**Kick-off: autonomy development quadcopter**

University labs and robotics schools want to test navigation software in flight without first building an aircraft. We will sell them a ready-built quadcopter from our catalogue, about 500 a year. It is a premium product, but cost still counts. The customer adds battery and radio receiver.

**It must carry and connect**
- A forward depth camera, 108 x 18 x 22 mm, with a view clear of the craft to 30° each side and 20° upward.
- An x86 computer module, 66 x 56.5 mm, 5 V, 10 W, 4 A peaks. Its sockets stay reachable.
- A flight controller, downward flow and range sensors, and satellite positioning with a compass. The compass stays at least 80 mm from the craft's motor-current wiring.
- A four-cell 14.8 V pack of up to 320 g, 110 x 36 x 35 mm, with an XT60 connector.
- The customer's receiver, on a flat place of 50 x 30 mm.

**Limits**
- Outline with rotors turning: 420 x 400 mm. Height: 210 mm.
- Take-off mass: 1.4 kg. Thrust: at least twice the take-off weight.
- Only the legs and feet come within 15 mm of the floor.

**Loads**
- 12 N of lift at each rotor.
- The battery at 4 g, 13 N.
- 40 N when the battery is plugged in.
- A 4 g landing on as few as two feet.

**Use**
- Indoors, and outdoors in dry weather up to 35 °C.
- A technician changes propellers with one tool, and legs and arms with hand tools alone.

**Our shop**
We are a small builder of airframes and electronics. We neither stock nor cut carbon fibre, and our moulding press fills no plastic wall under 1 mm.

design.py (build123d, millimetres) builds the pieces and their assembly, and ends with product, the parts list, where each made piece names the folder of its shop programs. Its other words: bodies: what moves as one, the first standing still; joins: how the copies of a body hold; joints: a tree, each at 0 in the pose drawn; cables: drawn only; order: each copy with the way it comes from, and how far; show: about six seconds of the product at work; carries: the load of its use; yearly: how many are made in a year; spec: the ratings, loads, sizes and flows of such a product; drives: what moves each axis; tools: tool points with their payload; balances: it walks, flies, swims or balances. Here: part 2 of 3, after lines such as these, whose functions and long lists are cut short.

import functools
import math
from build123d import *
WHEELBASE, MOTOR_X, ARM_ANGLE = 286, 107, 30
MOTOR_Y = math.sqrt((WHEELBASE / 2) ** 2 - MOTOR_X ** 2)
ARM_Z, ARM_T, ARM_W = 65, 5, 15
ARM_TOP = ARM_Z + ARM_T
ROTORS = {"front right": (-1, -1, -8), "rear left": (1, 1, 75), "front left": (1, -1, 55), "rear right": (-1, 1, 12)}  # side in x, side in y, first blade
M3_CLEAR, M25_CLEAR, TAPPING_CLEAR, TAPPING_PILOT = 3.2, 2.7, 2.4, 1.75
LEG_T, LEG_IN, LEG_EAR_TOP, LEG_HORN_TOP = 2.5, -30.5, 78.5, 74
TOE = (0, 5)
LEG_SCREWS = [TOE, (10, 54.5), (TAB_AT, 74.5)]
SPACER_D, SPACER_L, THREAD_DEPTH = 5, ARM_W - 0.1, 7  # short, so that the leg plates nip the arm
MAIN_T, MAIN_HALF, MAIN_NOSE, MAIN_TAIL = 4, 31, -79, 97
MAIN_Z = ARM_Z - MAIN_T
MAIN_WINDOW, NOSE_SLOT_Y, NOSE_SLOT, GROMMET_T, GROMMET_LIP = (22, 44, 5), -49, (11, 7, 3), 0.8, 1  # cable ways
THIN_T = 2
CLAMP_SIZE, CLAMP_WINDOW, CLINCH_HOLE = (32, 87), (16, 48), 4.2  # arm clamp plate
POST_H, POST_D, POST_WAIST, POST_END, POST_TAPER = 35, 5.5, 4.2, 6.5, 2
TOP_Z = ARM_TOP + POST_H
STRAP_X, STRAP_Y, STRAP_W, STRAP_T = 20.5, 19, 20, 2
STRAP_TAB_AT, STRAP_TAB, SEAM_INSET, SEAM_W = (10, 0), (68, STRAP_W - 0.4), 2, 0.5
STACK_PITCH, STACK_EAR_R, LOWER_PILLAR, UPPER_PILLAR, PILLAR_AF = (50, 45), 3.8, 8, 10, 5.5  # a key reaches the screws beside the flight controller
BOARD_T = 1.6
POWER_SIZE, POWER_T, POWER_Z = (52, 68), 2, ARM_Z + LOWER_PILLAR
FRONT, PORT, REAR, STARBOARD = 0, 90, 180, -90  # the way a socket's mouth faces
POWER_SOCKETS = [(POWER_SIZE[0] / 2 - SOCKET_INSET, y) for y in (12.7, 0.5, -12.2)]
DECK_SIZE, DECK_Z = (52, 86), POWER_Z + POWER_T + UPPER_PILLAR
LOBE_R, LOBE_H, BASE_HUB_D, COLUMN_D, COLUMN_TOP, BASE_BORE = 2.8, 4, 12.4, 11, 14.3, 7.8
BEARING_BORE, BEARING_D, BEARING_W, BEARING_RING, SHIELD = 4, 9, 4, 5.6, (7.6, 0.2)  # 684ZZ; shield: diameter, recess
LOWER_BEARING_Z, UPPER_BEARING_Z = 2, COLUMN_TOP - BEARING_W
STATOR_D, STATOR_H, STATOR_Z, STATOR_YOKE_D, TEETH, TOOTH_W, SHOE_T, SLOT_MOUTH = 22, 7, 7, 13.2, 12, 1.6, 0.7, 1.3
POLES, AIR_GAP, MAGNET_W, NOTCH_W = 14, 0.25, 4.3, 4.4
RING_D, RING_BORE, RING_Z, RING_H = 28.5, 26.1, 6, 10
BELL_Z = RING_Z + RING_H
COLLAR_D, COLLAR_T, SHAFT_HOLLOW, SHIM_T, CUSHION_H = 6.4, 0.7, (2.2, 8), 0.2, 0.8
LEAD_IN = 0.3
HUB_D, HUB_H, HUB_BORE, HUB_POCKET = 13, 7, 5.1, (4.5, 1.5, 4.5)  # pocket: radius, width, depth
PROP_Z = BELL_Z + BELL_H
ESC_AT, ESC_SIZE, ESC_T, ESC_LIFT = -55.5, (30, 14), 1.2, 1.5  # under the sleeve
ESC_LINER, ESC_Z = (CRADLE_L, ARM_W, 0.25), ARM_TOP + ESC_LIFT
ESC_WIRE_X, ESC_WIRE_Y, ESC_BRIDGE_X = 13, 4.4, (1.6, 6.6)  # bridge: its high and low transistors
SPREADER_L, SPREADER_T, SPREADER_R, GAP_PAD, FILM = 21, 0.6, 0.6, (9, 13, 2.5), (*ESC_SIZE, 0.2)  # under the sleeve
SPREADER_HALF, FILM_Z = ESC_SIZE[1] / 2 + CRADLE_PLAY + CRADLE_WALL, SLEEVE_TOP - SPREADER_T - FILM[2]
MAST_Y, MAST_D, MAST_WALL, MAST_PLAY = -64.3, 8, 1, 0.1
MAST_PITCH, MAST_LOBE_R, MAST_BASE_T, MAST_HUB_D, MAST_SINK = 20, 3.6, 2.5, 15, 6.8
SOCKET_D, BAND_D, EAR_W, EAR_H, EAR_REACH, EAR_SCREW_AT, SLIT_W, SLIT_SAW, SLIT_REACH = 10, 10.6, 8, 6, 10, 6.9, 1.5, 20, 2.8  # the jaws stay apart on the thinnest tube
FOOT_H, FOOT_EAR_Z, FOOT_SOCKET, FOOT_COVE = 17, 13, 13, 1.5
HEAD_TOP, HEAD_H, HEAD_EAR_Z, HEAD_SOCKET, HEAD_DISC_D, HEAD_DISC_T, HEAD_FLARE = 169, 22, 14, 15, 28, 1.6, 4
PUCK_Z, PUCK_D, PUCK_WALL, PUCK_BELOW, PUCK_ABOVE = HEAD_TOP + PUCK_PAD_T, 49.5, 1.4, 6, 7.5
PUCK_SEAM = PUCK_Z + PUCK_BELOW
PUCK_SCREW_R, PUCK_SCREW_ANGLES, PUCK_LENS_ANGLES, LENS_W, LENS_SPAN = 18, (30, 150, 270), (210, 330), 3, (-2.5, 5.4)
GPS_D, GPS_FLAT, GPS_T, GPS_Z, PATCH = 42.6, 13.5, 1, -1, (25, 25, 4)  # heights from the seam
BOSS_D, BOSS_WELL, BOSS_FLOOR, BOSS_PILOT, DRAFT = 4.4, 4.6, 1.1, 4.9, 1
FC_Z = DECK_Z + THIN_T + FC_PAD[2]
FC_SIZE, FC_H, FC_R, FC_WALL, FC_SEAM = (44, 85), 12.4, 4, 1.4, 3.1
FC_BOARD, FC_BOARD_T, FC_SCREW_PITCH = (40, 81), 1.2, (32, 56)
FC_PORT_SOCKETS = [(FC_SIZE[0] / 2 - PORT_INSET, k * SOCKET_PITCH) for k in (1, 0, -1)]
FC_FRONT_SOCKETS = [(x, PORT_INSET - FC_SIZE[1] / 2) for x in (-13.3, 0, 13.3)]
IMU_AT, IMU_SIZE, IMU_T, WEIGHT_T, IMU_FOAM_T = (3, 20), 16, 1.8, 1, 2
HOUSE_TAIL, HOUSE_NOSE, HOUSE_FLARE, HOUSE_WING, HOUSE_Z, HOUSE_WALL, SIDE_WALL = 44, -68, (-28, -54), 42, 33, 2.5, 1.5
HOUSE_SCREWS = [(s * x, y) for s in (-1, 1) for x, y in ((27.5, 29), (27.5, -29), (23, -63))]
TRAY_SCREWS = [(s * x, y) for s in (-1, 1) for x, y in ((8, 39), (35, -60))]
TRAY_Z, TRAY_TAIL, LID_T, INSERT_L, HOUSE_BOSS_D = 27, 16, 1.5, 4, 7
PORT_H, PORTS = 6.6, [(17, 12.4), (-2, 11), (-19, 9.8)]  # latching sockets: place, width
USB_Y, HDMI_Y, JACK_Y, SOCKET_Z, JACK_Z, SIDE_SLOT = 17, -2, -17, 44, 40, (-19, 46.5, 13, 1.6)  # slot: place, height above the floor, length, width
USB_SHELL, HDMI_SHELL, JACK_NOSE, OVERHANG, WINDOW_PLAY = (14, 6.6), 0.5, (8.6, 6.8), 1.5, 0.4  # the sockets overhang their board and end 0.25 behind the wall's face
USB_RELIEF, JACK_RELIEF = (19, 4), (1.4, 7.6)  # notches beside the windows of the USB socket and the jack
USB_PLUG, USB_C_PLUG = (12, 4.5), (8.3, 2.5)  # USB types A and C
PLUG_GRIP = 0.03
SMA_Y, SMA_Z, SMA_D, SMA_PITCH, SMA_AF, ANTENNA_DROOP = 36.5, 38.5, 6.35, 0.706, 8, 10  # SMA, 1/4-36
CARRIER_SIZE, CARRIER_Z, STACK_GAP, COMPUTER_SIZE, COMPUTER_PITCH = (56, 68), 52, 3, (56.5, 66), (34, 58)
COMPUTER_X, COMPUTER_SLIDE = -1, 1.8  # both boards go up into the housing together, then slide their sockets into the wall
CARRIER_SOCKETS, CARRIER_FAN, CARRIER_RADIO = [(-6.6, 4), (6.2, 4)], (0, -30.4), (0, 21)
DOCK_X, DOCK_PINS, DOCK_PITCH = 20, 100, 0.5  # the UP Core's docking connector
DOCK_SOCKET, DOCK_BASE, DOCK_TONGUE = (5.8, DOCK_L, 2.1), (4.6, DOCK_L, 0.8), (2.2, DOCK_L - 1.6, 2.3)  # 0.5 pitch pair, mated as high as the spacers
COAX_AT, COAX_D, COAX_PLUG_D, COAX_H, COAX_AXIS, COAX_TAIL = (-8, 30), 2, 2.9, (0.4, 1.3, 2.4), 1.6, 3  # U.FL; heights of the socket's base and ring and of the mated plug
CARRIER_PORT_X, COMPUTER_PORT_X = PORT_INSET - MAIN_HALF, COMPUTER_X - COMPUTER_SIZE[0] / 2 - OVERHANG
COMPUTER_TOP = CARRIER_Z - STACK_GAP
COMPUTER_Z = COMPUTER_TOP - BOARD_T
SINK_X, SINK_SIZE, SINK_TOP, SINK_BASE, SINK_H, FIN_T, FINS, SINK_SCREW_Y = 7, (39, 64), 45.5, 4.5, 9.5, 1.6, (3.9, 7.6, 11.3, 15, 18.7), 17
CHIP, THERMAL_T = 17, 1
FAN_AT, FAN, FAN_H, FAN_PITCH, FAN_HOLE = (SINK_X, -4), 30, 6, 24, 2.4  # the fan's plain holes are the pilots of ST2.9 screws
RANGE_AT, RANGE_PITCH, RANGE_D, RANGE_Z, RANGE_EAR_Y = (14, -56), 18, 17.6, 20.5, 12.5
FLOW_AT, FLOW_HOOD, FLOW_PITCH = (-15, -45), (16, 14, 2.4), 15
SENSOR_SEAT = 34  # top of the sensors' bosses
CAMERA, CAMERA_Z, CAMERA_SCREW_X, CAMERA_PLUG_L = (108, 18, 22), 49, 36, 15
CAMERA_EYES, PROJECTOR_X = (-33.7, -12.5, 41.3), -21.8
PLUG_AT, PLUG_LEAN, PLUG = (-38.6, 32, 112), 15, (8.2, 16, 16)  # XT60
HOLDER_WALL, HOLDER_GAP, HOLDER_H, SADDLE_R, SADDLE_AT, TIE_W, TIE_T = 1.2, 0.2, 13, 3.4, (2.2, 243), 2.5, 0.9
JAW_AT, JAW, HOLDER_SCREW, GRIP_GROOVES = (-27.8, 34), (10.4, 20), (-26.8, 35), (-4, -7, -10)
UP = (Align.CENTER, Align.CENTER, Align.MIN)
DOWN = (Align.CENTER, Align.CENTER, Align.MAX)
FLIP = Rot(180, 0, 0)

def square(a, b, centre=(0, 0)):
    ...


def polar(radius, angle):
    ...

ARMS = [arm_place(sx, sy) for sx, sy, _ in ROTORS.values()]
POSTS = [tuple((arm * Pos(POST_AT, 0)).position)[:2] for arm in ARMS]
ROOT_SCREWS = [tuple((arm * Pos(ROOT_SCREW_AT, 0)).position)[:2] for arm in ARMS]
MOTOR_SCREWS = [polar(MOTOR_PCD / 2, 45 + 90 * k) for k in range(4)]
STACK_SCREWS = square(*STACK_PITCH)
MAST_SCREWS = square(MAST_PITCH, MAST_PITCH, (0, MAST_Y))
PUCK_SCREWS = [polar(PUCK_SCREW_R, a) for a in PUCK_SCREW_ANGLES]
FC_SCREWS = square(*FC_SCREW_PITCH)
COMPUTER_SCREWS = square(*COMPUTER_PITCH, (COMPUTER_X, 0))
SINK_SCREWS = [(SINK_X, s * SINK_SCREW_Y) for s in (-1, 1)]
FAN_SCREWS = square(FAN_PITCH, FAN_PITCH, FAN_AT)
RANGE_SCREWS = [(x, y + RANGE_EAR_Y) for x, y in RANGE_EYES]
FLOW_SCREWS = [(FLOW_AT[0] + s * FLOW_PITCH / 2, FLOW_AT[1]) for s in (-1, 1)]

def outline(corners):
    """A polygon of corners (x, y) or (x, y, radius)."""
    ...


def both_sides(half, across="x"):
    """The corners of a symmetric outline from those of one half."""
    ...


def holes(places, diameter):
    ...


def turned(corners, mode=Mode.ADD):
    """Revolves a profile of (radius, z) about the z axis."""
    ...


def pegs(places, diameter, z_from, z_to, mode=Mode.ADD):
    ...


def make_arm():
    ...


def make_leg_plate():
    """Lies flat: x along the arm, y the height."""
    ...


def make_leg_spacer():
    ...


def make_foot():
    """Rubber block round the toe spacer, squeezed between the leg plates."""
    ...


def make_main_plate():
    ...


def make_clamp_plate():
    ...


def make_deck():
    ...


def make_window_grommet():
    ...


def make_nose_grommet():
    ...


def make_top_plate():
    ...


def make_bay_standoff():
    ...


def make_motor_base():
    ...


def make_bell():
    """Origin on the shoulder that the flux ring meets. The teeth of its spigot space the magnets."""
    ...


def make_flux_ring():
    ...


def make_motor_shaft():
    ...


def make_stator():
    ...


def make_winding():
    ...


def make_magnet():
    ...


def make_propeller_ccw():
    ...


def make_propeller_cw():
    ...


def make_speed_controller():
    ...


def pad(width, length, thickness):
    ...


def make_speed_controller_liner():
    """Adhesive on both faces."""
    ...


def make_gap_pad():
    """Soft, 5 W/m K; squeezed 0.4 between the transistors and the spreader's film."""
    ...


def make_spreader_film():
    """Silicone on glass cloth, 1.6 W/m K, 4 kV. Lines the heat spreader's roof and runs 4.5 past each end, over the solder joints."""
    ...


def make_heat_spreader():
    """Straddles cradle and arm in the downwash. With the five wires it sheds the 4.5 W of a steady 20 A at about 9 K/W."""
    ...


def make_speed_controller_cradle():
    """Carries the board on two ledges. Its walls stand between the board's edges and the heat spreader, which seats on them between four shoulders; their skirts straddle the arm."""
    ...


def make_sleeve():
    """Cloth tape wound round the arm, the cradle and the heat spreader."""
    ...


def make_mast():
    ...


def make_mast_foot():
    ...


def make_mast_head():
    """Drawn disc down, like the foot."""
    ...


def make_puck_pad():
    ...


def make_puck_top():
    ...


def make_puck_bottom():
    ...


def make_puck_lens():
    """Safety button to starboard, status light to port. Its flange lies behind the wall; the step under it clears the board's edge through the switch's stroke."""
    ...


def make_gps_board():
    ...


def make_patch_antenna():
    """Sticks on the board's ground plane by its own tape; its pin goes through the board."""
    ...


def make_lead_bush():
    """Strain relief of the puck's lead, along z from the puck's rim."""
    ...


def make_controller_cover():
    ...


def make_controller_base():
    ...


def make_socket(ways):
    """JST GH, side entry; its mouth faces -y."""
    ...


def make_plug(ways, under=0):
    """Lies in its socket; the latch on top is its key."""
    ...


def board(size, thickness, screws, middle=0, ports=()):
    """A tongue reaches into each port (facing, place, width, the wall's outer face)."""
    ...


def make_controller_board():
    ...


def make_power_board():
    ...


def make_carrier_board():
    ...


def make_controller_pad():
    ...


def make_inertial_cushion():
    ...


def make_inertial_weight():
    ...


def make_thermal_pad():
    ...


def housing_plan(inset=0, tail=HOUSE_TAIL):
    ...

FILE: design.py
def make_housing():
    roof, board_top = MAIN_Z - HOUSE_WALL, CARRIER_Z + BOARD_T
    with BuildPart() as housing:
        extrude(Pos(0, 0, HOUSE_Z) * housing_plan(), MAIN_Z - HOUSE_Z)
        extrude(Pos(0, 0, HOUSE_Z) * housing_plan(HOUSE_WALL), roof - HOUSE_Z, mode=Mode.SUBTRACT)
        with BuildSketch(Plane.XY.offset(HOUSE_Z)):  # thin side walls
            add(outline(both_sides([(MAIN_HALF - SIDE_WALL, -CARRIER_SIZE[1] / 2 - 2), (MAIN_HALF - SIDE_WALL, HOUSE_TAIL - HOUSE_WALL, 0.5)])))
        extrude(amount=roof - HOUSE_Z, mode=Mode.SUBTRACT)
        with BuildSketch(Plane.XY.offset(roof)):  # room for cables and screw heads
            with Locations((0, -6.5)):
                RectangleRounded(24.6, 96, 2)
            with Locations(STACK_SCREWS + [p for p in POSTS if p[1] < 0]):
                Circle(3.3)
        extrude(amount=HOUSE_WALL, mode=Mode.SUBTRACT)
        pegs(HOUSE_SCREWS, HOUSE_BOSS_D, roof - 4, roof)
        pegs(HOUSE_SCREWS, 4, MAIN_Z - INSERT_L - 1, MAIN_Z, Mode.SUBTRACT)
        pegs(COMPUTER_SCREWS, HOUSE_BOSS_D, board_top, roof)
        pegs(COMPUTER_SCREWS, 3.5, board_top, board_top + INSERT_L + 2.4, Mode.SUBTRACT)
        pegs(TRAY_SCREWS, HOUSE_BOSS_D, HOUSE_Z, HOUSE_Z + 7)
        with Locations([(x, y - 4, HOUSE_Z) for x, y in TRAY_SCREWS if y < 0]):
            Box(4, 4, 7, align=UP)
        pegs(TRAY_SCREWS, 3.5, HOUSE_Z, HOUSE_Z + INSERT_L + 1.5, Mode.SUBTRACT)
        with BuildSketch(Plane.YZ.offset(-MAIN_HALF)):  # ports in the starboard wall
            for y, width in PORTS:
                with Locations((y, CARRIER_Z - WINDOW_PLAY)):
                    RectangleRounded(width, PORT_H, 0.3, align=(Align.CENTER, Align.MIN))
            add(port_shells(WINDOW_PLAY))
            for at, size in (((USB_Y, SOCKET_Z), USB_RELIEF), ((JACK_Y - JACK_NOSE[0] / 2 - WINDOW_PLAY, JACK_Z), JACK_RELIEF)):
                with Locations(at):
                    RectangleRounded(*size, 0.5)
            with Locations(SIDE_SLOT[:2]):
                SlotOverall(*SIDE_SLOT[2:])
        extrude(amount=HOUSE_WALL, both=True, mode=Mode.SUBTRACT)
        with Locations((0, SMA_Y, SMA_Z)):
            Cylinder(SMA_D / 2 + 0.15, 2 * MAIN_HALF, rotation=(0, 90, 0), mode=Mode.SUBTRACT)
        with BuildSketch(Plane.YZ):  # a window in each wing lets air out and a key reach the camera's screws
            with Locations((-43, CAMERA_Z)):
                RectangleRounded(20, 11, 2)
        extrude(amount=HOUSE_WING, both=True, mode=Mode.SUBTRACT)
        with BuildSketch(Plane.XZ.offset(-HOUSE_TAIL)):  # vents
            with Locations((0, 49)), GridLocations(5, 0, 9, 1):
                SlotOverall(13, 2.4, rotation=90)
        extrude(amount=HOUSE_WALL, mode=Mode.SUBTRACT)
        with Locations([(s * CAMERA_SCREW_X, HOUSE_NOSE, CAMERA_Z) for s in (-1, 1)]):
            with Locations((0, 2, 0)):
                Cylinder(3.8, 4, rotation=(90, 0, 0))
            Cylinder(3.4 / 2, 10, rotation=(90, 0, 0), mode=Mode.SUBTRACT)
            with Locations((0, 10, 0)):
                Cylinder(3.2, 12, rotation=(90, 0, 0), mode=Mode.SUBTRACT)
    return housing.part


def make_sensor_tray():
    """Closes the housing underneath and carries the fan and the two downward sensors."""
    floor, lid = TRAY_Z + HOUSE_WALL, HOUSE_Z - LID_T
    front = [p for p in TRAY_SCREWS if p[1] < 0]
    with BuildPart() as tray:
        extrude(Pos(0, 0, TRAY_Z) * housing_plan(tail=TRAY_TAIL), HOUSE_Z - TRAY_Z)
        extrude(Pos(0, 0, lid) * housing_plan(), LID_T)
        extrude(Pos(0, 0, floor) * housing_plan(HOUSE_WALL, TRAY_TAIL), HOUSE_Z - floor, mode=Mode.SUBTRACT)
        pegs(front, HOUSE_BOSS_D, floor, HOUSE_Z)
        pegs(front, 5.2, TRAY_Z, lid, Mode.SUBTRACT)
        pegs(TRAY_SCREWS, M25_CLEAR + 0.2, lid, HOUSE_Z, Mode.SUBTRACT)
        with BuildSketch(Plane.XY.offset(TRAY_Z)):
            with Locations(FLOW_AT):
                RectangleRounded(*FLOW_HOOD[:2], 2)
        extrude(amount=-FLOW_HOOD[2])
        pegs(RANGE_SCREWS + FLOW_SCREWS, 5, floor, SENSOR_SEAT)
        pegs(RANGE_SCREWS + FLOW_SCREWS, TAPPING_PILOT, floor - 1.2, SENSOR_SEAT, Mode.SUBTRACT)
        with BuildSketch(Plane.XY.offset(floor)):
            with Locations(RANGE_AT):
                SlotCenterToCenter(RANGE_PITCH, RANGE_D + 0.6)
            with Locations(FLOW_AT):
                Circle(4.3)
            with Locations(FAN_SCREWS):
                Circle(M3_CLEAR / 2 + 0.1)
            for x, length in ((-10, 17), (-5, 25), (0, 27), (5, 25), (10, 17)):  # the fan's inlet
                with Locations((FAN_AT[0] + x, FAN_AT[1])):
                    SlotOverall(length, 3.2, rotation=90)
        extrude(amount=-HOUSE_WALL - FLOW_HOOD[2], mode=Mode.SUBTRACT)
    return tray.part


def sink_section():
    """Corners across the extrusion, fins down."""
    half = []
    for x in FINS:
        half += [(x - FIN_T / 2, -SINK_BASE), (x - FIN_T / 2, -SINK_H), (x + FIN_T / 2, -SINK_H), (x + FIN_T / 2, -SINK_BASE)]
    return both_sides(half[:-1] + [(SINK_SIZE[0] / 2, 0)])


def make_heat_sink():
    with BuildPart() as sink:
        with BuildSketch(Plane.XZ):
            add(outline(sink_section()))
        extrude(amount=SINK_SIZE[1] / 2, both=True)
        pegs([(0, y) for _, y in SINK_SCREWS], M25_CLEAR, -SINK_BASE, 0, Mode.SUBTRACT)
    return sink.part


def hdmi_mouth(grow=0):
    """HDMI type A."""
    return outline(both_sides([(5.2 + grow, -2.3 - grow), (7 + grow, -0.8 - grow), (7 + grow, 2.3 + grow)]))


def port_shells(grow=0):
    """The computer's three sockets, seen from inside the housing."""
    with BuildSketch() as sketch:
        for at, size in (((USB_Y, SOCKET_Z), USB_SHELL), ((JACK_Y, JACK_Z), JACK_NOSE)):
            with Locations(at):
                RectangleRounded(*(s + 2 * grow for s in size), 0.4 + grow)
        with Locations((HDMI_Y, SOCKET_Z)):
            add(hdmi_mouth(HDMI_SHELL + grow))
    return sketch.sketch


def make_computer():
    """Board, processor, memory, docking socket, antenna socket and the two tapped posts of the heat sink."""
    with BuildPart() as computer:
        with Locations((0, 0, COMPUTER_Z)):
            add(board(COMPUTER_SIZE, BOARD_T, COMPUTER_SCREWS, COMPUTER_X))
        with Locations((SINK_X, 0, COMPUTER_Z)):
            Box(CHIP, CHIP, COMPUTER_Z - SINK_TOP - 0.85 * THERMAL_T, align=DOWN)
            with GridLocations(20, 32, 2, 2):
                Box(10, 11, 1, align=DOWN)
        with Locations((DOCK_X, 0, COMPUTER_TOP)):
            Box(*DOCK_SOCKET, align=UP)
        with Locations((DOCK_X, 0, CARRIER_Z)):
            Box(DOCK_TONGUE[0] - PLUG_GRIP, DOCK_TONGUE[1] + 0.2, DOCK_TONGUE[2], align=DOWN, mode=Mode.SUBTRACT)
        with Locations((*COAX_AT, COMPUTER_TOP)):
            Box(2.6, 2.6, COAX_H[0], align=UP)
            Cylinder(COAX_D / 2, COAX_H[1], align=UP)
        pegs(SINK_SCREWS, 5, SINK_TOP, COMPUTER_Z)
        pegs(SINK_SCREWS, 2.5, SINK_TOP, COMPUTER_Z + BOARD_T, Mode.SUBTRACT)
    return computer.part


def make_dock_header():
    """The carrier's half of the docking connector; it hangs from z = 0."""
    with BuildPart() as header:
        Box(*DOCK_BASE, align=DOWN)
        Box(*DOCK_TONGUE, align=DOWN)
        chamfer(header.edges().group_by(Axis.Z)[0], LEAD_IN)
    return header.part


def make_coax_plug():
    """Right-angle U.FL on the Wi-Fi jack's tail, which leaves aft. Origin on the computer's board."""
    with BuildPart() as plug:
        pegs([(0, 0)], COAX_PLUG_D, COAX_H[0], COAX_H[2])
        with Locations((0, 0, COAX_AXIS)):
            Box(1.8, COAX_TAIL, 1.4, align=(Align.CENTER, Align.MIN, Align.CENTER))
        pegs([(0, 0)], COAX_D - PLUG_GRIP, COAX_H[0], COAX_H[1] + 0.1, Mode.SUBTRACT)
    return plug.part


def make_computer_ports():
    mouths, hang = Plane.YZ.offset(COMPUTER_PORT_X), (Align.MIN, Align.CENTER, Align.MAX)
    with BuildPart() as ports:
        for y, length, width, height in ((USB_Y, 14, 14.4, 7), (HDMI_Y, 10, 15.4, 6.4), (JACK_Y, 12, 9, 11), (0, 4, 40, 0.4)):
            with Locations((COMPUTER_PORT_X + OVERHANG, y, COMPUTER_Z)):
                Box(length, width, height, align=hang)
        extrude(mouths * port_shells(), OVERHANG, dir=(1, 0, 0))
        with BuildSketch(mouths):
            with Locations((USB_Y, SOCKET_Z)):
                Rectangle(*(s - PLUG_GRIP for s in USB_PLUG))
            with Locations((HDMI_Y, SOCKET_Z)):
                add(hdmi_mouth())
                Rectangle(10.5, 1.3, mode=Mode.SUBTRACT)
            with Locations((JACK_Y, JACK_Z)):
                Circle(2.9)
                Circle(1, mode=Mode.SUBTRACT)
        extrude(amount=9, mode=Mode.SUBTRACT)
    return ports.part


def make_fan():
    with BuildPart() as fan:
        with BuildSketch():
            RectangleRounded(FAN, FAN, 2.5)
            holes([(0, 0)], FAN - 2)
            holes(square(FAN_PITCH, FAN_PITCH), FAN_HOLE)
            Circle(7)
        extrude(amount=FAN_H)
        with Locations((0, 0, FAN_H)), PolarLocations(10.5, 3):
            Box(8, 1.5, 0.8, align=DOWN)
        with Locations((0, 0, 2.6)), PolarLocations(10, 7):
            Box(6.4, 6, 0.6, rotation=(35, 0, 0))
    return fan.part


def make_range_sensor():
    eyes = [(s * RANGE_PITCH / 2, 0) for s in (-1, 1)]
    floor = TRAY_Z + HOUSE_WALL + 0.5
    with BuildPart() as sensor:
        with BuildSketch(Plane.XY.offset(floor)):
            SlotCenterToCenter(RANGE_PITCH - 2, RANGE_D + 0.8)
        extrude(amount=SENSOR_SEAT + 1.5 - floor)
        with BuildSketch(Plane.XY.offset(SENSOR_SEAT)):
            with Locations([(x, RANGE_EAR_Y - 3) for x, _ in eyes]):
                SlotCenterToCenter(6, 6, rotation=90)
            holes([(x, RANGE_EAR_Y) for x, _ in eyes], TAPPING_CLEAR)
        extrude(amount=1.5)
        pegs(eyes, RANGE_D, RANGE_Z, floor)
        with Locations((0, 0, RANGE_Z)):
            Box(RANGE_PITCH, 8, floor - RANGE_Z, align=UP)
        pegs(eyes, RANGE_D - 3, RANGE_Z, RANGE_Z + 2.5, Mode.SUBTRACT)
    return sensor.part


def make_flow_sensor():
    with BuildPart() as sensor:
        with BuildSketch(Plane.XY.offset(SENSOR_SEAT)):
            RectangleRounded(FLOW_PITCH + 5, 12, 1.5)
            holes([(s * FLOW_PITCH / 2, 0) for s in (-1, 1)], TAPPING_CLEAR)
        extrude(amount=1.5)
        pegs([(0, 0)], 8, TRAY_Z - 1, SENSOR_SEAT)
        pegs([(0, 0)], 4, TRAY_Z - 1, TRAY_Z, Mode.SUBTRACT)
    return sensor.part


def camera_face(inset=0):
    """A bar with bulging ends."""
    x, z = CAMERA[0] / 2 - inset, CAMERA[2] / 2 - inset
    with BuildSketch() as sketch:
        Rectangle(2 * x, 2 * z)
        with Locations((0, 0)):
            SlotOverall(2 * x, 2 * z + 5, mode=Mode.INTERSECT)
        fillet([v for v in sketch.vertices() if abs(abs(v.Y) - z) < 0.01], 5 - inset)
    return sketch.face()


def make_camera():
    """Origin in the middle of its back; z looks ahead."""
    with BuildPart() as camera:
        extrude(camera_face(), CAMERA[1])
        chamfer(camera.faces().sort_by(Axis.Z)[-1].edges(), 0.4)
        extrude(Pos(0, 0, CAMERA[1]) * camera_face(1.2), -2, mode=Mode.SUBTRACT)
        pegs([(s * CAMERA_SCREW_X, 0) for s in (-1, 1)], 3, 0, 5, Mode.SUBTRACT)
        with BuildSketch(Plane.YZ.offset(-CAMERA[0] / 2)):  # USB type C
            with Locations((0, CAMERA[1] / 2)):
                SlotOverall(*(s - PLUG_GRIP for s in USB_C_PLUG))
        extrude(amount=6.5, mode=Mode.SUBTRACT)
    return camera.part


def make_camera_window():
    with BuildPart() as window:
        extrude(camera_face(1.2), 2)
        pegs([(x, 0) for x in CAMERA_EYES], 6.4, 0.5, 2, Mode.SUBTRACT)
        with Locations((PROJECTOR_X, 0, 0.5)):
            Box(9, 5.4, 1.5, align=UP, mode=Mode.SUBTRACT)
        with BuildSketch(Plane.XY.offset(2)):
            with Locations((-CAMERA[0] / 2 + 5.5, 0)):
                SlotOverall(5.5, 1.1, rotation=90)
        extrude(amount=-0.4, mode=Mode.SUBTRACT)
    return window.part


def make_camera_lens():
    with BuildPart() as lens:
        turned([(0, 0), (3.2, 0), (3.2, 1.3), (2.6, 1.3), (1.6, 0.6), (0, 0.9)])
    return lens.part


def make_camera_projector():
    with BuildPart() as projector:
        Box(9, 5.4, 1.3, align=UP)
        with Locations((0.5, 0, 1.3)):
            Box(5.5, 3.6, 0.4, align=DOWN, mode=Mode.SUBTRACT)
    return projector.part


def make_camera_plug():
    """USB type C, along -x from the camera's end."""
    with BuildPart() as plug:
        with BuildSketch(Plane.YZ):
            RectangleRounded(6, 10.4, 2)
        extrude(amount=-CAMERA_PLUG_L)
        with BuildSketch(Plane.YZ):
            SlotOverall(*USB_C_PLUG, rotation=90)
        extrude(amount=6.5)
    return plug.part


def make_boot_stick():
    """Along -x from the mouth of the socket."""
    with BuildPart() as stick:
        with BuildSketch():
            add(outline(both_sides([(-1.5, 7.5, 1), (-15.5, 9, 40), (-32.5, 6.5, 3)], "y")))
        extrude(amount=3.5, both=True)
        fillet(stick.edges().group_by(Axis.Z)[0] + stick.edges().group_by(Axis.Z)[-1], 0.9)
        with Locations((-32.5, 0, 0)):
            Box(6, 4, 3, mode=Mode.SUBTRACT)
        with Locations((3, 0, 0)):
            Box(12, *USB_PLUG)
    return stick.part


def hexagon(across_flats, z_from, z_to):
    with BuildSketch(Plane.XY.offset(z_from)) as sketch:
        RegularPolygon(across_flats / 2, 6, major_radius=False)
    extrude(sketch.sketch, z_to - z_from)


def make_antenna_jack():
    """Bulkhead jack, along z outward from the wall's inner face."""
    with BuildPart() as jack:
        hexagon(SMA_AF, -2, 0)
        pegs([(0, 0)], SMA_D, 0, 10)
        pegs([(0, 0)], 3, -6, -2)
    return jack.part


def make_antenna_plug():
    """Along z from the wall's inner face."""
    with BuildPart() as plug:
        hexagon(SMA_AF, 5.5, 13)
        pegs([(0, 0)], SMA_D, 5.5, 10, Mode.SUBTRACT)
        pegs([(0, 0)], 5, 13, 16)
        with Locations((0, 0, 19.5)):
            Box(7, 7, 7)
    return plug.part


def make_antenna():
    with BuildPart() as whip:
        turned([(0, 0), (3.5, 0), (3.5, 24, 2.5), (0, 24)])
    return whip.part


# ---------------------------------------------------------------- Battery plug and straps

PLUG_PLACE = Location(PLUG_AT, (0, -PLUG_LEAN, 0))
PLUG_PUSH = PLUG_PLACE.position - (PLUG_PLACE * Pos(0, 0, 1)).position
PLUG_POST = next(p for p in POSTS if p[0] < 0 < p[1])
TIE_Z = TOP_Z - POST_END / 2


def plug_section(grow=0):
    x, y = PLUG[0] / 2 + grow, PLUG[1] / 2 + grow
    return outline(both_sides([(x, -y, 0.6), (x, y - 2.6, 0.6), (x - 2.4, y, 0.6)]))


def make_battery_plug():
    """XT60 male, mouth at z = 0."""
    with BuildPart() as plug:
        extrude(plug_section(), -PLUG[2])
        extrude(plug_section(-0.7), -7.5, mode=Mode.SUBTRACT)
        pegs([(0, -3.6), (0, 3.6)], 3.5, -7.5, -1)
    return plug.part


def make_plug_cap():
    with BuildPart() as cap:
        extrude(Pos(0, 0, -PLUG[2]) * plug_section(), -7)
    return cap.part


def tie_band(thickness):
    """The cable tie's way round standoff and saddle."""
    tangent = math.degrees(math.acos((POST_D / 2 - SADDLE_R) / SADDLE_AT[0]))
    small, large = ([Vector(centre) + polar(r, SADDLE_AT[1] + s * tangent) for s in (-1, 1)] for centre, r in (((0, 0), POST_D / 2), (polar(*SADDLE_AT), SADDLE_R)))
    with BuildSketch() as sketch:
        with BuildLine():
            ThreePointArc(small[0], polar(-POST_D / 2, SADDLE_AT[1]), small[1])
            Line(small[1], large[1])
            ThreePointArc(large[1], polar(SADDLE_AT[0] + SADDLE_R, SADDLE_AT[1]), large[0])
            Line(large[0], small[0])
        inside = make_face()
        offset(amount=thickness)
        add(inside, mode=Mode.SUBTRACT)
    return sketch.face()


def make_plug_holder():
    """A sleeve round the plug; a jaw, screwed under the top plate, that takes the push; a saddle, tied to the standoff, that keeps it from turning."""
    saddle = Vector(PLUG_POST) + polar(*SADDLE_AT)
    with BuildPart() as holder:
        extrude(PLUG_PLACE * Pos(0, 0, -0.5) * plug_section(HOLDER_GAP + HOLDER_WALL), -HOLDER_H)
        with Locations([PLUG_PLACE * Pos(-PLUG[0] / 2 - HOLDER_GAP - HOLDER_WALL, 0, z) for z in GRIP_GROOVES]):
            Box(0.6, PLUG[1] - 6, 1.2, mode=Mode.SUBTRACT)
        with BuildSketch(Plane.XY.offset(TOP_Z - POST_END)):
            with Locations(JAW_AT):
                RectangleRounded(*JAW, 2)
            with Locations(saddle):
                Circle(SADDLE_R + 0.5)
            holes([PLUG_POST], POST_D)
            holes([HOLDER_SCREW], M3_CLEAR + 0.2)
            with Locations(Vector(PLUG_POST) + polar(1.4, SADDLE_AT[1])):
                Rectangle(POST_D, 2 * POST_D, rotation=SADDLE_AT[1], align=(Align.MAX, Align.CENTER), mode=Mode.SUBTRACT)
        extrude(amount=POST_END)
        pegs([HOLDER_SCREW], 4, TOP_Z - POST_END, TOP_Z - POST_END + INSERT_L + 0.5, Mode.SUBTRACT)
        extrude(PLUG_PLACE * plug_section(HOLDER_GAP), -PLUG[2], mode=Mode.SUBTRACT)
        extrude(Pos(*PLUG_POST, TIE_Z) * tie_band(TIE_T + 0.4), TIE_W / 2 + 0.25, both=True, mode=Mode.SUBTRACT)
    return holder.part


def make_cable_tie():
    with BuildPart() as tie:
        extrude(tie_band(TIE_T), TIE_W / 2, both=True)
        with Locations(Rot(0, 0, SADDLE_AT[1] + 180) * Pos(POST_D / 2 + 2, 0)):
            Box(3.4, 4, TIE_W + 1.6)
    return tie.part


LOOP_BARS, LOOP_WIRE = ((21.2, 111.5), (26, 121)), 1.6


def make_strap():
    under = TOP_Z - STRAP_T / 2
    line = outline([(-STRAP_X, under, 1.5), (STRAP_X, under, 1.5), (STRAP_X, 110, 5), (27, 123, 6), (10, 142, 22), (-14, 142, 17), (-28, 125, 16), (-STRAP_X, 110, 5)])
    inner, outer, seam_floor, tail, air = (offset(line, k * STRAP_T / 2) for k in (-1, 1, 2.2, 2.6, 3))
    with BuildPart() as strap:
        with BuildSketch(Plane.XZ):
            add(outer)
            add(inner, mode=Mode.SUBTRACT)
            with Locations((25, (LOOP_BARS[0][1] + LOOP_BARS[1][1]) / 2)):
                Rectangle(12, LOOP_BARS[1][1] - LOOP_BARS[0][1], mode=Mode.SUBTRACT)
        extrude(amount=STRAP_W / 2, both=True)
        with BuildPart():
            with BuildSketch(Plane.XZ):
                add(tail)
                add(line, mode=Mode.SUBTRACT)
            extrude(amount=STRAP_W / 2, both=True)
            with BuildSketch(Plane.XY.offset(LOOP_BARS[1][1])):
                with Locations(STRAP_TAB_AT):
                    SlotOverall(*STRAP_TAB)
            extrude(amount=30, mode=Mode.INTERSECT)
        with BuildPart(mode=Mode.SUBTRACT):  # the tab's stitched seam
            with BuildSketch(Plane.XZ):
                add(air)
                add(seam_floor, mode=Mode.SUBTRACT)
            extrude(amount=STRAP_W / 2, both=True)
            with BuildSketch(Plane.XY.offset(LOOP_BARS[1][1] + SEAM_INSET)), Locations(STRAP_TAB_AT):
                for inset, mode in ((SEAM_INSET, Mode.ADD), (SEAM_INSET + SEAM_W, Mode.SUBTRACT)):
                    SlotOverall(*(size - 2 * inset for size in STRAP_TAB), mode=mode)
            extrude(amount=30, mode=Mode.INTERSECT)
        with Locations([(x, 0, z) for x, z in LOOP_BARS]):
            Cylinder(LOOP_WIRE / 2 + STRAP_T, STRAP_W, rotation=(90, 0, 0))
            Cylinder(LOOP_WIRE / 2 + 0.05, STRAP_W, rotation=(90, 0, 0), mode=Mode.SUBTRACT)
    return strap.part


def make_strap_loop():
    low, high = (Vector(x, 0, z) for x, z in LOOP_BARS)
    plane = Plane((low + high) / 2, x_dir=(0, 1, 0), z_dir=Vector(0, 1, 0).cross(high - low))
    with BuildPart() as loop:
        with BuildLine(plane) as path:
            FilletPolyline(*[square(STRAP_W + 4, (high - low).length)[k] for k in (0, 1, 3, 2)], radius=2, close=True)
        with BuildSketch(Plane(path.wire() @ 0, z_dir=path.wire() % 0)):
            Circle(LOOP_WIRE / 2)
        sweep(path=path.wire())
    return loop.part


# ---------------------------------------------------------------- Standard parts

HEADS = {("button", 3): (5.7, 1.65, 2), ("button", 2.5): (4.7, 1.4, 1.5), ("pan", 2.2): (4.2, 1.8, 1.3), ("pan", 2.9): (5.6, 2.4, 1.8)}  # diameter, height, socket


def screw(kind, d, length):
    head, height, socket = HEADS[kind, d]
    with BuildPart() as piece:
        with BuildSketch(Plane.XZ):
            with BuildLine():
                Polyline((head * 0.24, height), (0, height), (0, -length), (d * 0.4, -length), (d / 2, d * 0.1 - length), (d / 2, 0), (head / 2, 0), (head / 2, height * 0.15))
                RadiusArc((head / 2, height * 0.15), (head * 0.24, height), -head * 0.5)
            make_face()
        revolve(axis=Axis.Z)
        with BuildSketch(Plane.XY.offset(height)):
            RegularPolygon(socket / 2, 6, major_radius=False)
        extrude(amount=-0.65 * height, mode=Mode.SUBTRACT)
    return piece.part


def make_mast_screw():
    with BuildPart() as piece:
        turned([(0, 0), (3.36, 0), (1.5, -1.86), (1.5, -12), (0, -12)])
        with BuildSketch():
            RegularPolygon(1, 6, major_radius=False)
        extrude(amount=-1.2, mode=Mode.SUBTRACT)
    return piece.part


def ring(bore, outside, height):
    with BuildPart() as piece:
        Cylinder(outside / 2, height, align=UP)
        Hole(bore / 2)
    return piece.part


def make_bearing_outer_ring():
    with BuildPart() as piece:
        add(ring(BEARING_RING + 0.2, BEARING_D, BEARING_W))
        for z in (0, BEARING_W - SHIELD[1]):
            pegs([(0, 0)], SHIELD[0], z, z + SHIELD[1], Mode.SUBTRACT)
    return piece.part


def nut(d, across_flats, height, crown=0, flange=0):
    with BuildPart() as piece:
        hexagon(across_flats, 0, height)
        if crown:
            turned([(0, height), (across_flats / 2 - 0.2, height), (across_flats / 2 - 0.2, height + crown, 0.6), (0, height + crown)])
        if flange:
            turned([(0, 0), (flange / 2, 0), (flange / 2, 0.7), (across_flats / 2, 1.4), (0, 1.4)])
        Hole(d / 2)
    return piece.part


def make_press_nut():
    with BuildPart() as piece:
        turned([(1.5, -0.9), (CLINCH_HOLE / 2, -0.9), (CLINCH_HOLE / 2, 0), (3.15, 0), (3.15, 1.5), (1.5, 1.5)])
    return piece.part

def make_lower_pillar():
    with BuildPart() as piece:
        hexagon(PILLAR_AF, 0, LOWER_PILLAR)
        pegs([(0, 0)], 3, LOWER_PILLAR, LOWER_PILLAR + 6)
        pegs([(0, 0)], 3, 0, 5.5, Mode.SUBTRACT)
    return piece.part


def insert(d):
    with BuildPart() as piece:
        pegs([(0, 0)], d + 1, -INSERT_L, 0)
        Hole(d / 2)
    return piece.part


def make_o_ring():
    with BuildPart() as piece:
        Torus(BEARING_BORE / 2 + 0.5, 0.5)
    return piece.part


MOTORS = [arm * Pos(0, 0, ARM_TOP) for arm in ARMS]
BELLS = [Location((sx * MOTOR_X, sy * MOTOR_Y, ARM_TOP), (0, 0, blade)) for sx, sy, blade in ROTORS.values()]
PUCK_PLACE = Pos(0, MAST_Y, PUCK_SEAM)
CAMERA_PLACE = Location((0, HOUSE_NOSE, CAMERA_Z), (90, 0, 0))
CLAMPS = [Pos(0, MAST_Y, ARM_Z), Pos(0, MAST_Y, HEAD_TOP) * Rot(0, 180, 0)]
JACKS = [Pos(s * (MAIN_HALF - SIDE_WALL), SMA_Y, SMA_Z) * Rot(ANTENNA_DROOP, 0, 0) * Rot(0, 90 * s, 0) for s in (-1, 1)]
BOARD_TOPS = {"Power board-1": POWER_Z + POWER_T, "Controller board-1": FC_Z + FC_SEAM + FC_BOARD_T, "Carrier board-1": CARRIER_Z + BOARD_T}
SOCKETS = {  # those that hold a lead, by their number of ways: board, place, facing
    4: [*(("Controller board-1", at, FRONT) for at in FC_FRONT_SOCKETS[::2]), ("Carrier board-1", (CARRIER_PORT_X, PORTS[2][0]), STARBOARD)],
    5: [("Power board-1", POWER_SOCKETS[1], PORT), *(("Controller board-1", at, PORT) for at in FC_PORT_SOCKETS[1:]), ("Carrier board-1", CARRIER_SOCKETS[1], FRONT)],  # four signals and ground
    6: [("Power board-1", POWER_SOCKETS[0], PORT), ("Controller board-1", FC_PORT_SOCKETS[0], PORT)],  # 5.3 V: this plug fits no signal socket within its lead's reach
    7: [("Power board-1", POWER_SOCKETS[2], PORT), ("Carrier board-1", CARRIER_SOCKETS[0], FRONT)],  # battery voltage: this plug fits no other socket
    10: [("Controller board-1", FC_FRONT_SOCKETS[1], FRONT)]}
IMU_MID = FC_Z + (FC_SEAM + FC_BOARD_T + FC_H - FC_WALL) / 2


def on_leg(arm, x, z, y):
    """A place on a leg, its z axis across the arm and toward y's side."""
    return arm * Pos(x, y, z) * Rot(-90 if y > 0 else 90, 0, 0)


if __name__ == "__main__":
    arm, leg_plate, leg_spacer, foot, standoff = make_arm(), make_leg_plate(), make_leg_spacer(), make_foot(), make_bay_standoff()
    base, stator, winding, magnet, flux_ring, bell, shaft = make_motor_base(), make_stator(), make_winding(), make_magnet(), make_flux_ring(), make_bell(), make_motor_shaft()
    inner_ring, outer_ring = ring(BEARING_BORE, BEARING_RING, BEARING_W), make_bearing_outer_ring()
    shim, washer, o_ring, prop_nut = ring(BEARING_BORE + 0.05, 6, SHIM_T), ring(M25_CLEAR, 6, 0.5), make_o_ring(), nut(5, 8, 4, 1.4, 11.6)
    ccw, cw, esc, cradle, liner, sleeve = make_propeller_ccw(), make_propeller_cw(), make_speed_controller(), make_speed_controller_cradle(), make_speed_controller_liner(), make_sleeve()
    gap_pad, film, spreader = make_gap_pad(), make_spreader_film(), make_heat_spreader()
    m3x6, m3x8, m3x14, mast_screw, mast_nut = screw("button", 3, 6), screw("button", 3, 8), screw("button", 3, 14), make_mast_screw(), nut(3, 5.5, 2.4, 1.6)
    m25x5, m25x6, m25x8, m25x12 = (screw("button", 2.5, length) for length in (5, 6, 8, 12))
    tapping, fan_screw, press_nut, m3_insert, m25_insert = screw("pan", 2.2, 6.5), screw("pan", 2.9, 8), make_press_nut(), insert(3), insert(2.5)
    lower_pillar, upper_pillar, board_spacer = make_lower_pillar(), nut(3, PILLAR_AF, UPPER_PILLAR), ring(M25_CLEAR, 5, STACK_GAP)
    puck_lens, cushion, weight, camera_lens, strap, strap_loop = make_puck_lens(), make_inertial_cushion(), make_inertial_weight(), make_camera_lens(), make_strap(), make_strap_loop()
    jack, jack_nut, antenna_plug, antenna = make_antenna_jack(), nut(SMA_D, SMA_AF, 2), make_antenna_plug(), make_antenna()
    bearing_places = [m * Pos(0, 0, z) for m in MOTORS for z in (LOWER_BEARING_Z, UPPER_BEARING_Z)]
    sockets, plugs = ({ways: make(ways) for ways in SOCKETS} for make in (make_socket, make_plug))
    socket_places = {ways: [Location((*at, BOARD_TOPS[pcb]), (0, 0, facing)) for pcb, at, facing in row] for ways, row in SOCKETS.items()}
    window_place = CAMERA_PLACE * Pos(0, 0, CAMERA[1] - 2)
    assembly = Compound(children=[
        Pos(0, 0, MAIN_Z) * make_main_plate(),  # Main plate-1
        Pos(0, 0, MAIN_Z) * make_window_grommet(),  # Window grommet-1
        Pos(0, NOSE_SLOT_Y, MAIN_Z) * make_nose_grommet(),  # Nose grommet-1
        *[a * Pos(0, 0, ARM_Z) * arm for a in ARMS],  # Arm
        Pos(0, 0, ARM_TOP) * make_clamp_plate(),  # Clamp plate-1
        *[Pos(x, y, ARM_TOP + THIN_T) * press_nut for x, y in ROOT_SCREWS],  # Press nut
        *[Pos(x, y, MAIN_Z) * FLIP * m3x14 for x, y in ROOT_SCREWS + POSTS],  # Arm screw
        *[Pos(x, y, ARM_TOP) * standoff for x, y in POSTS],  # Bay standoff
        Pos(0, 0, TOP_Z) * make_top_plate(),  # Top plate-1
        *[Pos(x, y, TOP_Z + THIN_T) * m3x8 for x, y in POSTS],  # Top screw
        *[Pos(0, s * STRAP_Y, 0) * strap for s in (-1, 1)],  # Strap
        *[Pos(0, s * STRAP_Y, 0) * strap_loop for s in (-1, 1)],  # Strap loop
        *[a * Pos(0, y, 0) * Rot(90, 0, 0) * leg_plate for a in ARMS for y in (-ARM_W / 2, ARM_W / 2 + LEG_T)],  # Leg plate
        *[on_leg(a, x, z, 0) * Pos(0, 0, -SPACER_L / 2) * leg_spacer for a in ARMS for x, z in LEG_SCREWS],  # Leg spacer
        *[on_leg(a, x, z, s * (ARM_W / 2 + LEG_T)) * m3x8 for a in ARMS for s in (-1, 1) for x, z in LEG_SCREWS],  # Leg screw
        *[on_leg(a, *TOE, 0) * foot for a in ARMS],  # Foot
        *[m * base for m in MOTORS],  # Motor base
        *[m * Pos(x, y, -ARM_T) * FLIP * m3x8 for m in MOTORS for x, y in MOTOR_SCREWS],  # Motor screw
        *[m * Pos(0, 0, STATOR_Z) * stator for m in MOTORS],  # Stator
        *[m * Pos(0, 0, STATOR_Z) * winding for m in MOTORS],  # Winding
        *[place * outer_ring for place in bearing_places],  # Bearing outer ring
        *[place * inner_ring for place in bearing_places],  # Bearing inner ring
        *[b * shaft for b in BELLS],  # Motor shaft
        *[b * Pos(0, 0, BELL_Z) * bell for b in BELLS],  # Bell
        *[b * Pos(0, 0, RING_Z) * flux_ring for b in BELLS],  # Flux ring
        *[b * Rot(0, 0, 360 / POLES * k) * Pos(0, 0, STATOR_Z) * magnet for b in BELLS for k in range(POLES)],  # Magnet
        *[b * Pos(0, 0, COLUMN_TOP) * shim for b in BELLS],  # Shim
        *[b * Pos(0, 0, COLUMN_TOP + SHIM_T + CUSHION_H / 2) * o_ring for b in BELLS],  # O-ring
        *[b * Pos(0, 0, LOWER_BEARING_Z) * FLIP * washer for b in BELLS],  # Shaft washer
        *[b * Pos(0, 0, LOWER_BEARING_Z - 0.5) * FLIP * m25x5 for b in BELLS],  # Shaft screw
        *[b * Pos(0, 0, PROP_Z) * ccw for b in BELLS[:2]],  # Propeller CCW
        *[b * Pos(0, 0, PROP_Z) * cw for b in BELLS[2:]],  # Propeller CW
        *[b * Pos(0, 0, PROP_Z + HUB_H) * prop_nut for b in BELLS],  # Propeller nut
        *[a * Pos(ESC_AT, 0, ARM_TOP) * liner for a in ARMS],  # Speed controller liner
        *[a * Pos(ESC_AT, 0, 0) * cradle for a in ARMS],  # Speed controller cradle
        *[a * Pos(ESC_AT, 0, ESC_Z) * esc for a in ARMS],  # Speed controller
        *[a * Pos(ESC_AT + sum(ESC_BRIDGE_X) / 2, 0, FILM_Z - GAP_PAD[2]) * gap_pad for a in ARMS],  # Gap pad
        *[a * Pos(ESC_AT, 0, FILM_Z) * film for a in ARMS],  # Spreader film
        *[a * Pos(ESC_AT, 0, 0) * spreader for a in ARMS],  # Heat spreader
        *[a * Pos(ESC_AT, 0, 0) * sleeve for a in ARMS],  # Sleeve
        *[Pos(x, y, ARM_Z) * lower_pillar for x, y in STACK_SCREWS],  # Lower pillar
        *[Pos(x, y, MAIN_Z) * FLIP * m3x8 for x, y in STACK_SCREWS],  # Pillar screw
        Pos(0, 0, POWER_Z) * make_power_board(),  # Power board-1
        *[Pos(x, y, POWER_Z + POWER_T) * upper_pillar for x, y in STACK_SCREWS],  # Upper pillar
        Pos(0, 0, DECK_Z) * make_deck(),  # Deck-1
        *[Pos(x, y, DECK_Z + THIN_T) * m3x6 for x, y in STACK_SCREWS],  # Deck screw
        Pos(0, 0, DECK_Z + THIN_T) * make_controller_pad(),  # Controller pad-1
        Pos(0, 0, FC_Z) * make_controller_base(),  # Controller base-1
        Pos(0, 0, FC_Z + FC_SEAM) * make_controller_board(),  # Controller board-1
        Pos(0, 0, FC_Z) * make_controller_cover(),  # Controller cover-1
        *[Pos(x, y, FC_Z + FC_SEAM - BOSS_FLOOR) * FLIP * m25x6 for x, y in FC_SCREWS],  # Controller screw
        Pos(*IMU_AT, IMU_MID - IMU_T / 2) * pad(IMU_SIZE, IMU_SIZE, IMU_T),  # Inertial unit-1
        *[Pos(*IMU_AT, IMU_MID) * turn * Pos(0, 0, IMU_T / 2) * weight for turn in (FLIP, Pos())],  # Inertial weight
        *[Pos(*IMU_AT, IMU_MID) * turn * Pos(0, 0, IMU_T / 2 + WEIGHT_T) * cushion for turn in (FLIP, Pos())],  # Inertial cushion
        CLAMPS[0] * make_mast_foot(),  # Mast foot-1
        *[Pos(x, y, MAIN_Z) * FLIP * mast_screw for x, y in MAST_SCREWS],  # Mast screw
        *[Pos(x, y, ARM_Z + MAST_BASE_T) * mast_nut for x, y in MAST_SCREWS],  # Mast nut
        Pos(0, MAST_Y, ARM_Z + FOOT_H - FOOT_SOCKET) * make_mast(),  # Mast-1
        CLAMPS[1] * make_mast_head(),  # Mast head-1
        *[c * Pos(-EAR_W / 2, -EAR_SCREW_AT, z) * Rot(0, -90, 0) * m25x8 for c, z in zip(CLAMPS, (FOOT_EAR_Z, HEAD_EAR_Z))],  # Clamp screw
        Pos(0, MAST_Y, HEAD_TOP) * make_puck_pad(),  # Puck pad-1
        PUCK_PLACE * make_puck_bottom(),  # Puck bottom-1
        PUCK_PLACE * make_puck_top(),  # Puck top-1
        PUCK_PLACE * Pos(0, 0, GPS_Z) * make_gps_board(),  # GPS board-1
        PUCK_PLACE * Pos(0, 0, GPS_Z + GPS_T) * make_patch_antenna(),  # Patch antenna-1
        *[PUCK_PLACE * Rot(0, 0, a) * puck_lens for a in PUCK_LENS_ANGLES],  # Puck lens
        PUCK_PLACE * Pos(0, PUCK_D / 2, 0) * Rot(-90, 0, 0) * make_lead_bush(),  # Lead bush-1
        *[PUCK_PLACE * Pos(x, y, GPS_Z - BOSS_FLOOR) * FLIP * tapping for x, y in PUCK_SCREWS],  # Puck screw
        Pos() * make_housing(),  # Housing-1
        *[Pos(x, y, MAIN_Z) * m3_insert for x, y in HOUSE_SCREWS],  # Housing insert
        *[Pos(x, y, ARM_Z) * m3x8 for x, y in HOUSE_SCREWS],  # Housing screw
        *[Pos(x, y, z) * FLIP * m25_insert for places, z in ((COMPUTER_SCREWS, CARRIER_Z + BOARD_T), (TRAY_SCREWS, HOUSE_Z)) for x, y in places],  # Small insert
        Pos(0, 0, CARRIER_Z) * make_carrier_board(),  # Carrier board-1
        Pos(DOCK_X, 0, CARRIER_Z) * make_dock_header(),  # Dock header-1
        *[Pos(x, y, COMPUTER_TOP) * board_spacer for x, y in COMPUTER_SCREWS],  # Board spacer
        Pos() * make_computer(),  # Computer-1
        Pos() * make_computer_ports(),  # Computer ports-1
        Pos(*COAX_AT, COMPUTER_TOP) * make_coax_plug(),  # Coax plug-1
        *[Pos(x, y, COMPUTER_Z) * FLIP * m25x12 for x, y in COMPUTER_SCREWS],  # Computer screw
        Pos(SINK_X, 0, SINK_TOP) * make_thermal_pad(),  # Thermal pad-1
        Pos(SINK_X, 0, SINK_TOP) * make_heat_sink(),  # Heat sink-1
        *[Pos(x, y, SINK_TOP - SINK_BASE) * FLIP * m25x8 for x, y in SINK_SCREWS],  # Heat sink screw
        Pos() * make_sensor_tray(),  # Sensor tray-1
        *[Pos(x, y, HOUSE_Z - LID_T) * FLIP * m25x6 for x, y in TRAY_SCREWS],  # Tray screw
        Pos(*FAN_AT, TRAY_Z + HOUSE_WALL) * make_fan(),  # Fan-1
        *[Pos(x, y, TRAY_Z) * FLIP * fan_screw for x, y in FAN_SCREWS],  # Fan screw
        Pos(*RANGE_AT) * make_range_sensor(),  # Range sensor-1
        Pos(*FLOW_AT) * make_flow_sensor(),  # Flow sensor-1
        *[Pos(x, y, SENSOR_SEAT + 1.5) * tapping for x, y in RANGE_SCREWS + FLOW_SCREWS],  # Sensor screw
        CAMERA_PLACE * make_camera(),  # Depth camera-1
        window_place * make_camera_window(),  # Camera window-1
        *[window_place * Pos(x, 0, 0.5) * camera_lens for x in CAMERA_EYES],  # Camera lens
        window_place * Pos(PROJECTOR_X, 0, 0.5) * make_camera_projector(),  # Camera projector-1
        *[CAMERA_PLACE * Pos(s * CAMERA_SCREW_X, 0, -4) * FLIP * m3x8 for s in (-1, 1)],  # Camera screw
        Pos(-CAMERA[0] / 2, HOUSE_NOSE - CAMERA[1] / 2, CAMERA_Z) * make_camera_plug(),  # Camera plug-1
        Pos(COMPUTER_PORT_X, USB_Y, SOCKET_Z) * make_boot_stick(),  # Boot stick-1
        *[j * jack for j in JACKS],  # Antenna jack
        *[j * Pos(0, 0, SIDE_WALL) * jack_nut for j in JACKS],  # Jack nut
        *[j * antenna_plug for j in JACKS],  # Antenna plug
        *[j * Pos(0, -3.5, 19.5) * Rot(90, 0, 0) * antenna for j in JACKS],  # Antenna
        *[place * sockets[4] for place in socket_places[4]],  # Socket 4P
        *[place * plugs[4] for place in socket_places[4]],  # Plug 4P
        *[place * sockets[5] for place in socket_places[5]],  # Socket 5P
        *[place * plugs[5] for place in socket_places[5]],  # Plug 5P
        *[place * sockets[6] for place in socket_places[6]],  # Socket 6P
        *[place * plugs[6] for place in socket_places[6]],  # Plug 6P
        *[place * sockets[7] for place in socket_places[7]],  # Socket 7P
        *[place * plugs[7] for place in socket_places[7]],  # Plug 7P
        *[place * sockets[10] for place in socket_places[10]],  # Socket 10P
        *[place * plugs[10] for place in socket_places[10]],  # Plug 10P
        Pos() * make_plug_holder(),  # Plug holder-1
        Pos(*HOLDER_SCREW, TOP_Z - POST_END) * FLIP * m3_insert,  # Holder insert-1
        Pos(*HOLDER_SCREW, TOP_Z + THIN_T) * m3x8,  # Holder screw-1
        PLUG_PLACE * make_battery_plug(),  # Battery plug-1
        PLUG_PLACE * make_plug_cap(),  # Plug cap-1
        Pos(*PLUG_POST, TIE_Z) * make_cable_tie(),  # Cable tie-1
    ])


# ---------------------------------------------------------------- Product

def made(name, material, finish, **more):
    return {name: {"folder": name.lower().replace(" ", "_"), "material": material, "finish": finish, **more}}


def unit(bought, material, finish, grams, **more):
    return {"bought": bought, "material": material, "finish": finish, "grams": grams, **more}


def thread(male, d, pitch, start, end, at=(0, 0)):
    return {"male": male, "d": d, "pitch": pitch, "from": [*at, start], "to": [*at, end]}


def names(piece, first=1, last=None):
    return [f"{piece}-{k}" for k in range(first, (last or first) + 1)]


def share(piece, corner, count=1):
    """The copies of a piece that belong to one corner."""
    return names(piece, corner * count + 1, (corner + 1) * count)


def on_board(kind, pcb, facing=None):
    """The sockets or plugs of one board."""
    return [f"{kind} {ways}P-{k}" for ways, row in SOCKETS.items() for k, (on, _, way) in enumerate(row, 1) if on == pcb and facing in (None, way)]


def put(copies, way=None, travel=20, **more):
    step = {"put": [copies] if isinstance(copies, str) else copies, **more}
    return {**step, "from": list(way), "travel": travel} if way else step


CARBON = "phenolic laminate"
CARBON_LOOK, BLACK, ANODISED = "#38383a plastic", "#1c1c1e plastic", "#141416 anodised aluminium"
STATOR = "wound motor stator 2207, 12 teeth, 1750 rpm/V, 14.8 V 20 A"
CAMERA_UNIT = "Structure Core depth camera, 5 V 3 W"
COMPUTER_UNIT = "UP Core x86 computer module, 4 GB, 5 V 10 W, 4 A supply, 100-pin docking connector"
STRAP_UNIT, XT60, ANTENNA_UNIT = "hook-and-loop battery strap 20 x 250 with steel loop", "XT60H male battery connector, 60 A", "2.4 GHz stub antenna with right-angle SMA plug"
ABOVE, BELOW = (0, 0, 1), (0, 0, -1)

pieces = {
    **{name: entry for plate in ("Main plate", "Arm", "Clamp plate", "Deck", "Top plate", "Leg plate", "Mast") for name, entry in made(plate, CARBON, CARBON_LOOK).items()},
    **made("Leg spacer", "aluminium 6061-T6", ANODISED), **made("Bay standoff", "aluminium 6061-T6", ANODISED),
    **made("Foot", "rubber EPDM", "black rubber"),
    **made("Motor base", "aluminium 7075-T6", "aluminium"),
    **made("Bell", "aluminium 7075-T6", "#6fb4cf anodised aluminium"),
    **made("Flux ring", "free-cutting steel 11SMnPb30", "chrome"),
    **made("Motor shaft", "stainless steel 420", "stainless steel"),
    **made("Propeller CCW", "PC", "#8a7d73 plastic"), **made("Propeller CW", "PC", "#8a7d73 plastic"),
    **made("Mast foot", "aluminium 6061-T6", ANODISED), **made("Mast head", "aluminium 6061-T6", ANODISED),
    **made("Puck top", "ASA", "#2a2a2c plastic"), **made("Puck bottom", "ASA", "#2a2a2c plastic"),
    **made("Puck lens", "resin", "#8c8c8c plastic"),
    **made("Controller base", "aluminium 6061-T6", ANODISED), **made("Controller cover", "aluminium 6061-T6", ANODISED),
    **made("Housing", "PA12", "#262628 plastic"), **made("Sensor tray", "PA12", "#262628 plastic"), **made("Plug holder", "PA12", BLACK),
    **made("Heat sink", "aluminium 6063-T6", ANODISED), **made("Thermal pad", "silicone", "grey rubber"), **made("Inertial weight", "brass C260", "brass"),
    **made("Speed controller liner", "PET", "white plastic"), **made("Heat spreader", "aluminium 5052-H32", ANODISED), **made("Gap pad", "silicone", "grey rubber"),
    **made("Speed controller cradle", "PA12", BLACK), **made("Spreader film", "silicone", "grey rubber"),
    **{name: entry for foam in ("Controller pad", "Puck pad", "Inertial cushion") for name, entry in made(foam, "foam", "black foam").items()},
    **{name: entry for pcb in ("Speed controller", "Power board", "Controller board", "Carrier board", "GPS board") for name, entry in made(pcb, "FR4", "#15171a plastic").items()},
    "Stator": unit(STATOR, "electrical steel M270-35A", "dark grey paint", 8), "Winding": unit(STATOR, "copper", "copper", 6),
    "Magnet": unit("N52H arc magnet 4.3 x 1.8 x 7", "neodymium", "nickel", 0.4),
    "Bearing outer ring": {"bought": "BEARING 684"}, "Bearing inner ring": {"bought": "BEARING 684"},
    "Shim": unit("DIN 988 shim 4 x 6 x 0.2", "brass", "brass", 0.03), "O-ring": {"bought": "ORING 4x1"}, "Shaft washer": {"bought": "ISO7089 M2.5"},
    "Propeller nut": unit("flanged M5 lock nut, low", "steel", "nickel", 1.7, threads=[thread(False, 5, 0.8, 0, 5.4)]),
    "Sleeve": unit("acetate cloth tape, 33 wide", "fabric", "#222224 fabric", 0.9),
    **{name: {"bought": size, "finish": "nickel"} for name, size in {  # screws into metal are set with thread locker
        "Arm screw": "ISO7380 M3x14", "Top screw": "ISO7380 M3x8", "Leg screw": "ISO7380 M3x8", "Motor screw": "ISO7380 M3x8", "Pillar screw": "ISO7380 M3x8",
        "Housing screw": "ISO7380 M3x8", "Camera screw": "ISO7380 M3x8", "Mast screw": "ISO10642 M3x12", "Mast nut": "ISO10511 M3",
        "Shaft screw": "ISO7380 M2.5x5", "Clamp screw": "ISO7380 M2.5x8", "Computer screw": "ISO7380 M2.5x12", "Heat sink screw": "ISO7380 M2.5x8", "Tray screw": "ISO7380 M2.5x6",
        "Controller screw": "ISO7380 M2.5x6", "Puck screw": "TAPPING 2.2x6.5", "Fan screw": "TAPPING 2.9x8", "Sensor screw": "TAPPING 2.2x6.5", "Press nut": "CLINCH M3"}.items()},
    "Deck screw": {"bought": "ISO7380 M3x6", "finish": "blackened steel"}, "Holder screw": {"bought": "ISO7380 M3x8", "finish": "blackened steel"},
    "Housing insert": {"bought": "INSERT M3x4"}, "Holder insert": {"bought": "INSERT M3x4"}, "Small insert": {"bought": "INSERT M2.5x4"},
    "Lower pillar": unit("aluminium hexagon pillar M3 x 8 + 6", "aluminium", ANODISED, 0.55, threads=[thread(False, 3, 0.5, 0, 5.5), thread(True, 3, 0.5, LOWER_PILLAR, LOWER_PILLAR + 6)]),
    "Upper pillar": unit("aluminium hexagon pillar M3 x 10", "aluminium", ANODISED, 0.55, threads=[thread(False, 3, 0.5, 0, UPPER_PILLAR)]),
    **{f"Socket {ways}P": unit(f"JST SM{ways:02d}B-GHS-TB latching socket, 1 A", "PA6", BLACK, round(0.1 + 0.04 * ways, 2)) for ways in SOCKETS},
    **{f"Plug {ways}P": unit(f"JST GHR-{ways:02d}V-S latching plug, 1 A", "PA6", BLACK, round(0.03 * ways, 2)) for ways in SOCKETS},
    "Board spacer": unit("nylon spacer 2.7 x 5 x 3", "PA6", "white plastic", 0.05),
    "Inertial unit": unit("inertial sensor module ICM-42688-P and BMI055 on a flex tail, 3.3 V", "FR4", "green plastic", 1),
    "Patch antenna": unit("ceramic GNSS patch antenna 25 x 25 x 4, pin-fed, on adhesive tape", "ceramic", "#c9b79a plastic", 9),
    "Window grommet": unit("rubber edge channel for 4 mm plate", "rubber", "black rubber", 0.9), "Nose grommet": unit("oval rubber grommet 11 x 7 for 4 mm plate", "rubber", "black rubber", 0.2),
    "Lead bush": unit("rubber strain relief grommet for 4 mm cable", "rubber", "black rubber", 0.2),
    "Computer": unit(COMPUTER_UNIT, "FR4", "#1d4f8c plastic", 38, threads=[thread(False, 2.5, 0.45, SINK_TOP, COMPUTER_Z + BOARD_T, at) for at in SINK_SCREWS]),
    "Computer ports": unit(COMPUTER_UNIT, "steel", "nickel", 8),
    "Dock header": unit("Panasonic P5K board-to-board header, 100 contacts at 0.5 pitch, 3 mated, 0.5 A a contact", "PPS-GF40", BLACK, 0.4),
    "Coax plug": unit("U.FL right-angle plug of the coaxial tail", "brass", "gold", 0.05),
    "Fan": unit("fan 30 x 30 x 6, 5 V 0.6 W, four plain 2.4 holes on a 24 square", "PBT-GF30", BLACK, 6),
    "Range sensor": unit("infrared time-of-flight range sensor PSK-CM8JL65-CC5, 5 V", "ABS", BLACK, 8),
    "Flow sensor": unit("optical flow sensor PMW3901, 5 V", "FR4", BLACK, 2),
    "Depth camera": unit(CAMERA_UNIT, "aluminium", "#d4d4d6 paint", 46, threads=[thread(False, 3, 0.5, 0, 5, (s * CAMERA_SCREW_X, 0)) for s in (-1, 1)]),
    "Camera window": unit(CAMERA_UNIT, "glass", "#141018 plastic", 6), "Camera lens": unit(CAMERA_UNIT, "glass", "#44544a plastic", 0.2), "Camera projector": unit(CAMERA_UNIT, "glass", "#9aa09a plastic", 0.4),
    "Camera plug": unit("USB-C plug of the camera lead", "PVC", BLACK, 3),
    "Boot stick": unit("USB 2 memory stick", "ABS", "#c8243c plastic", 6),
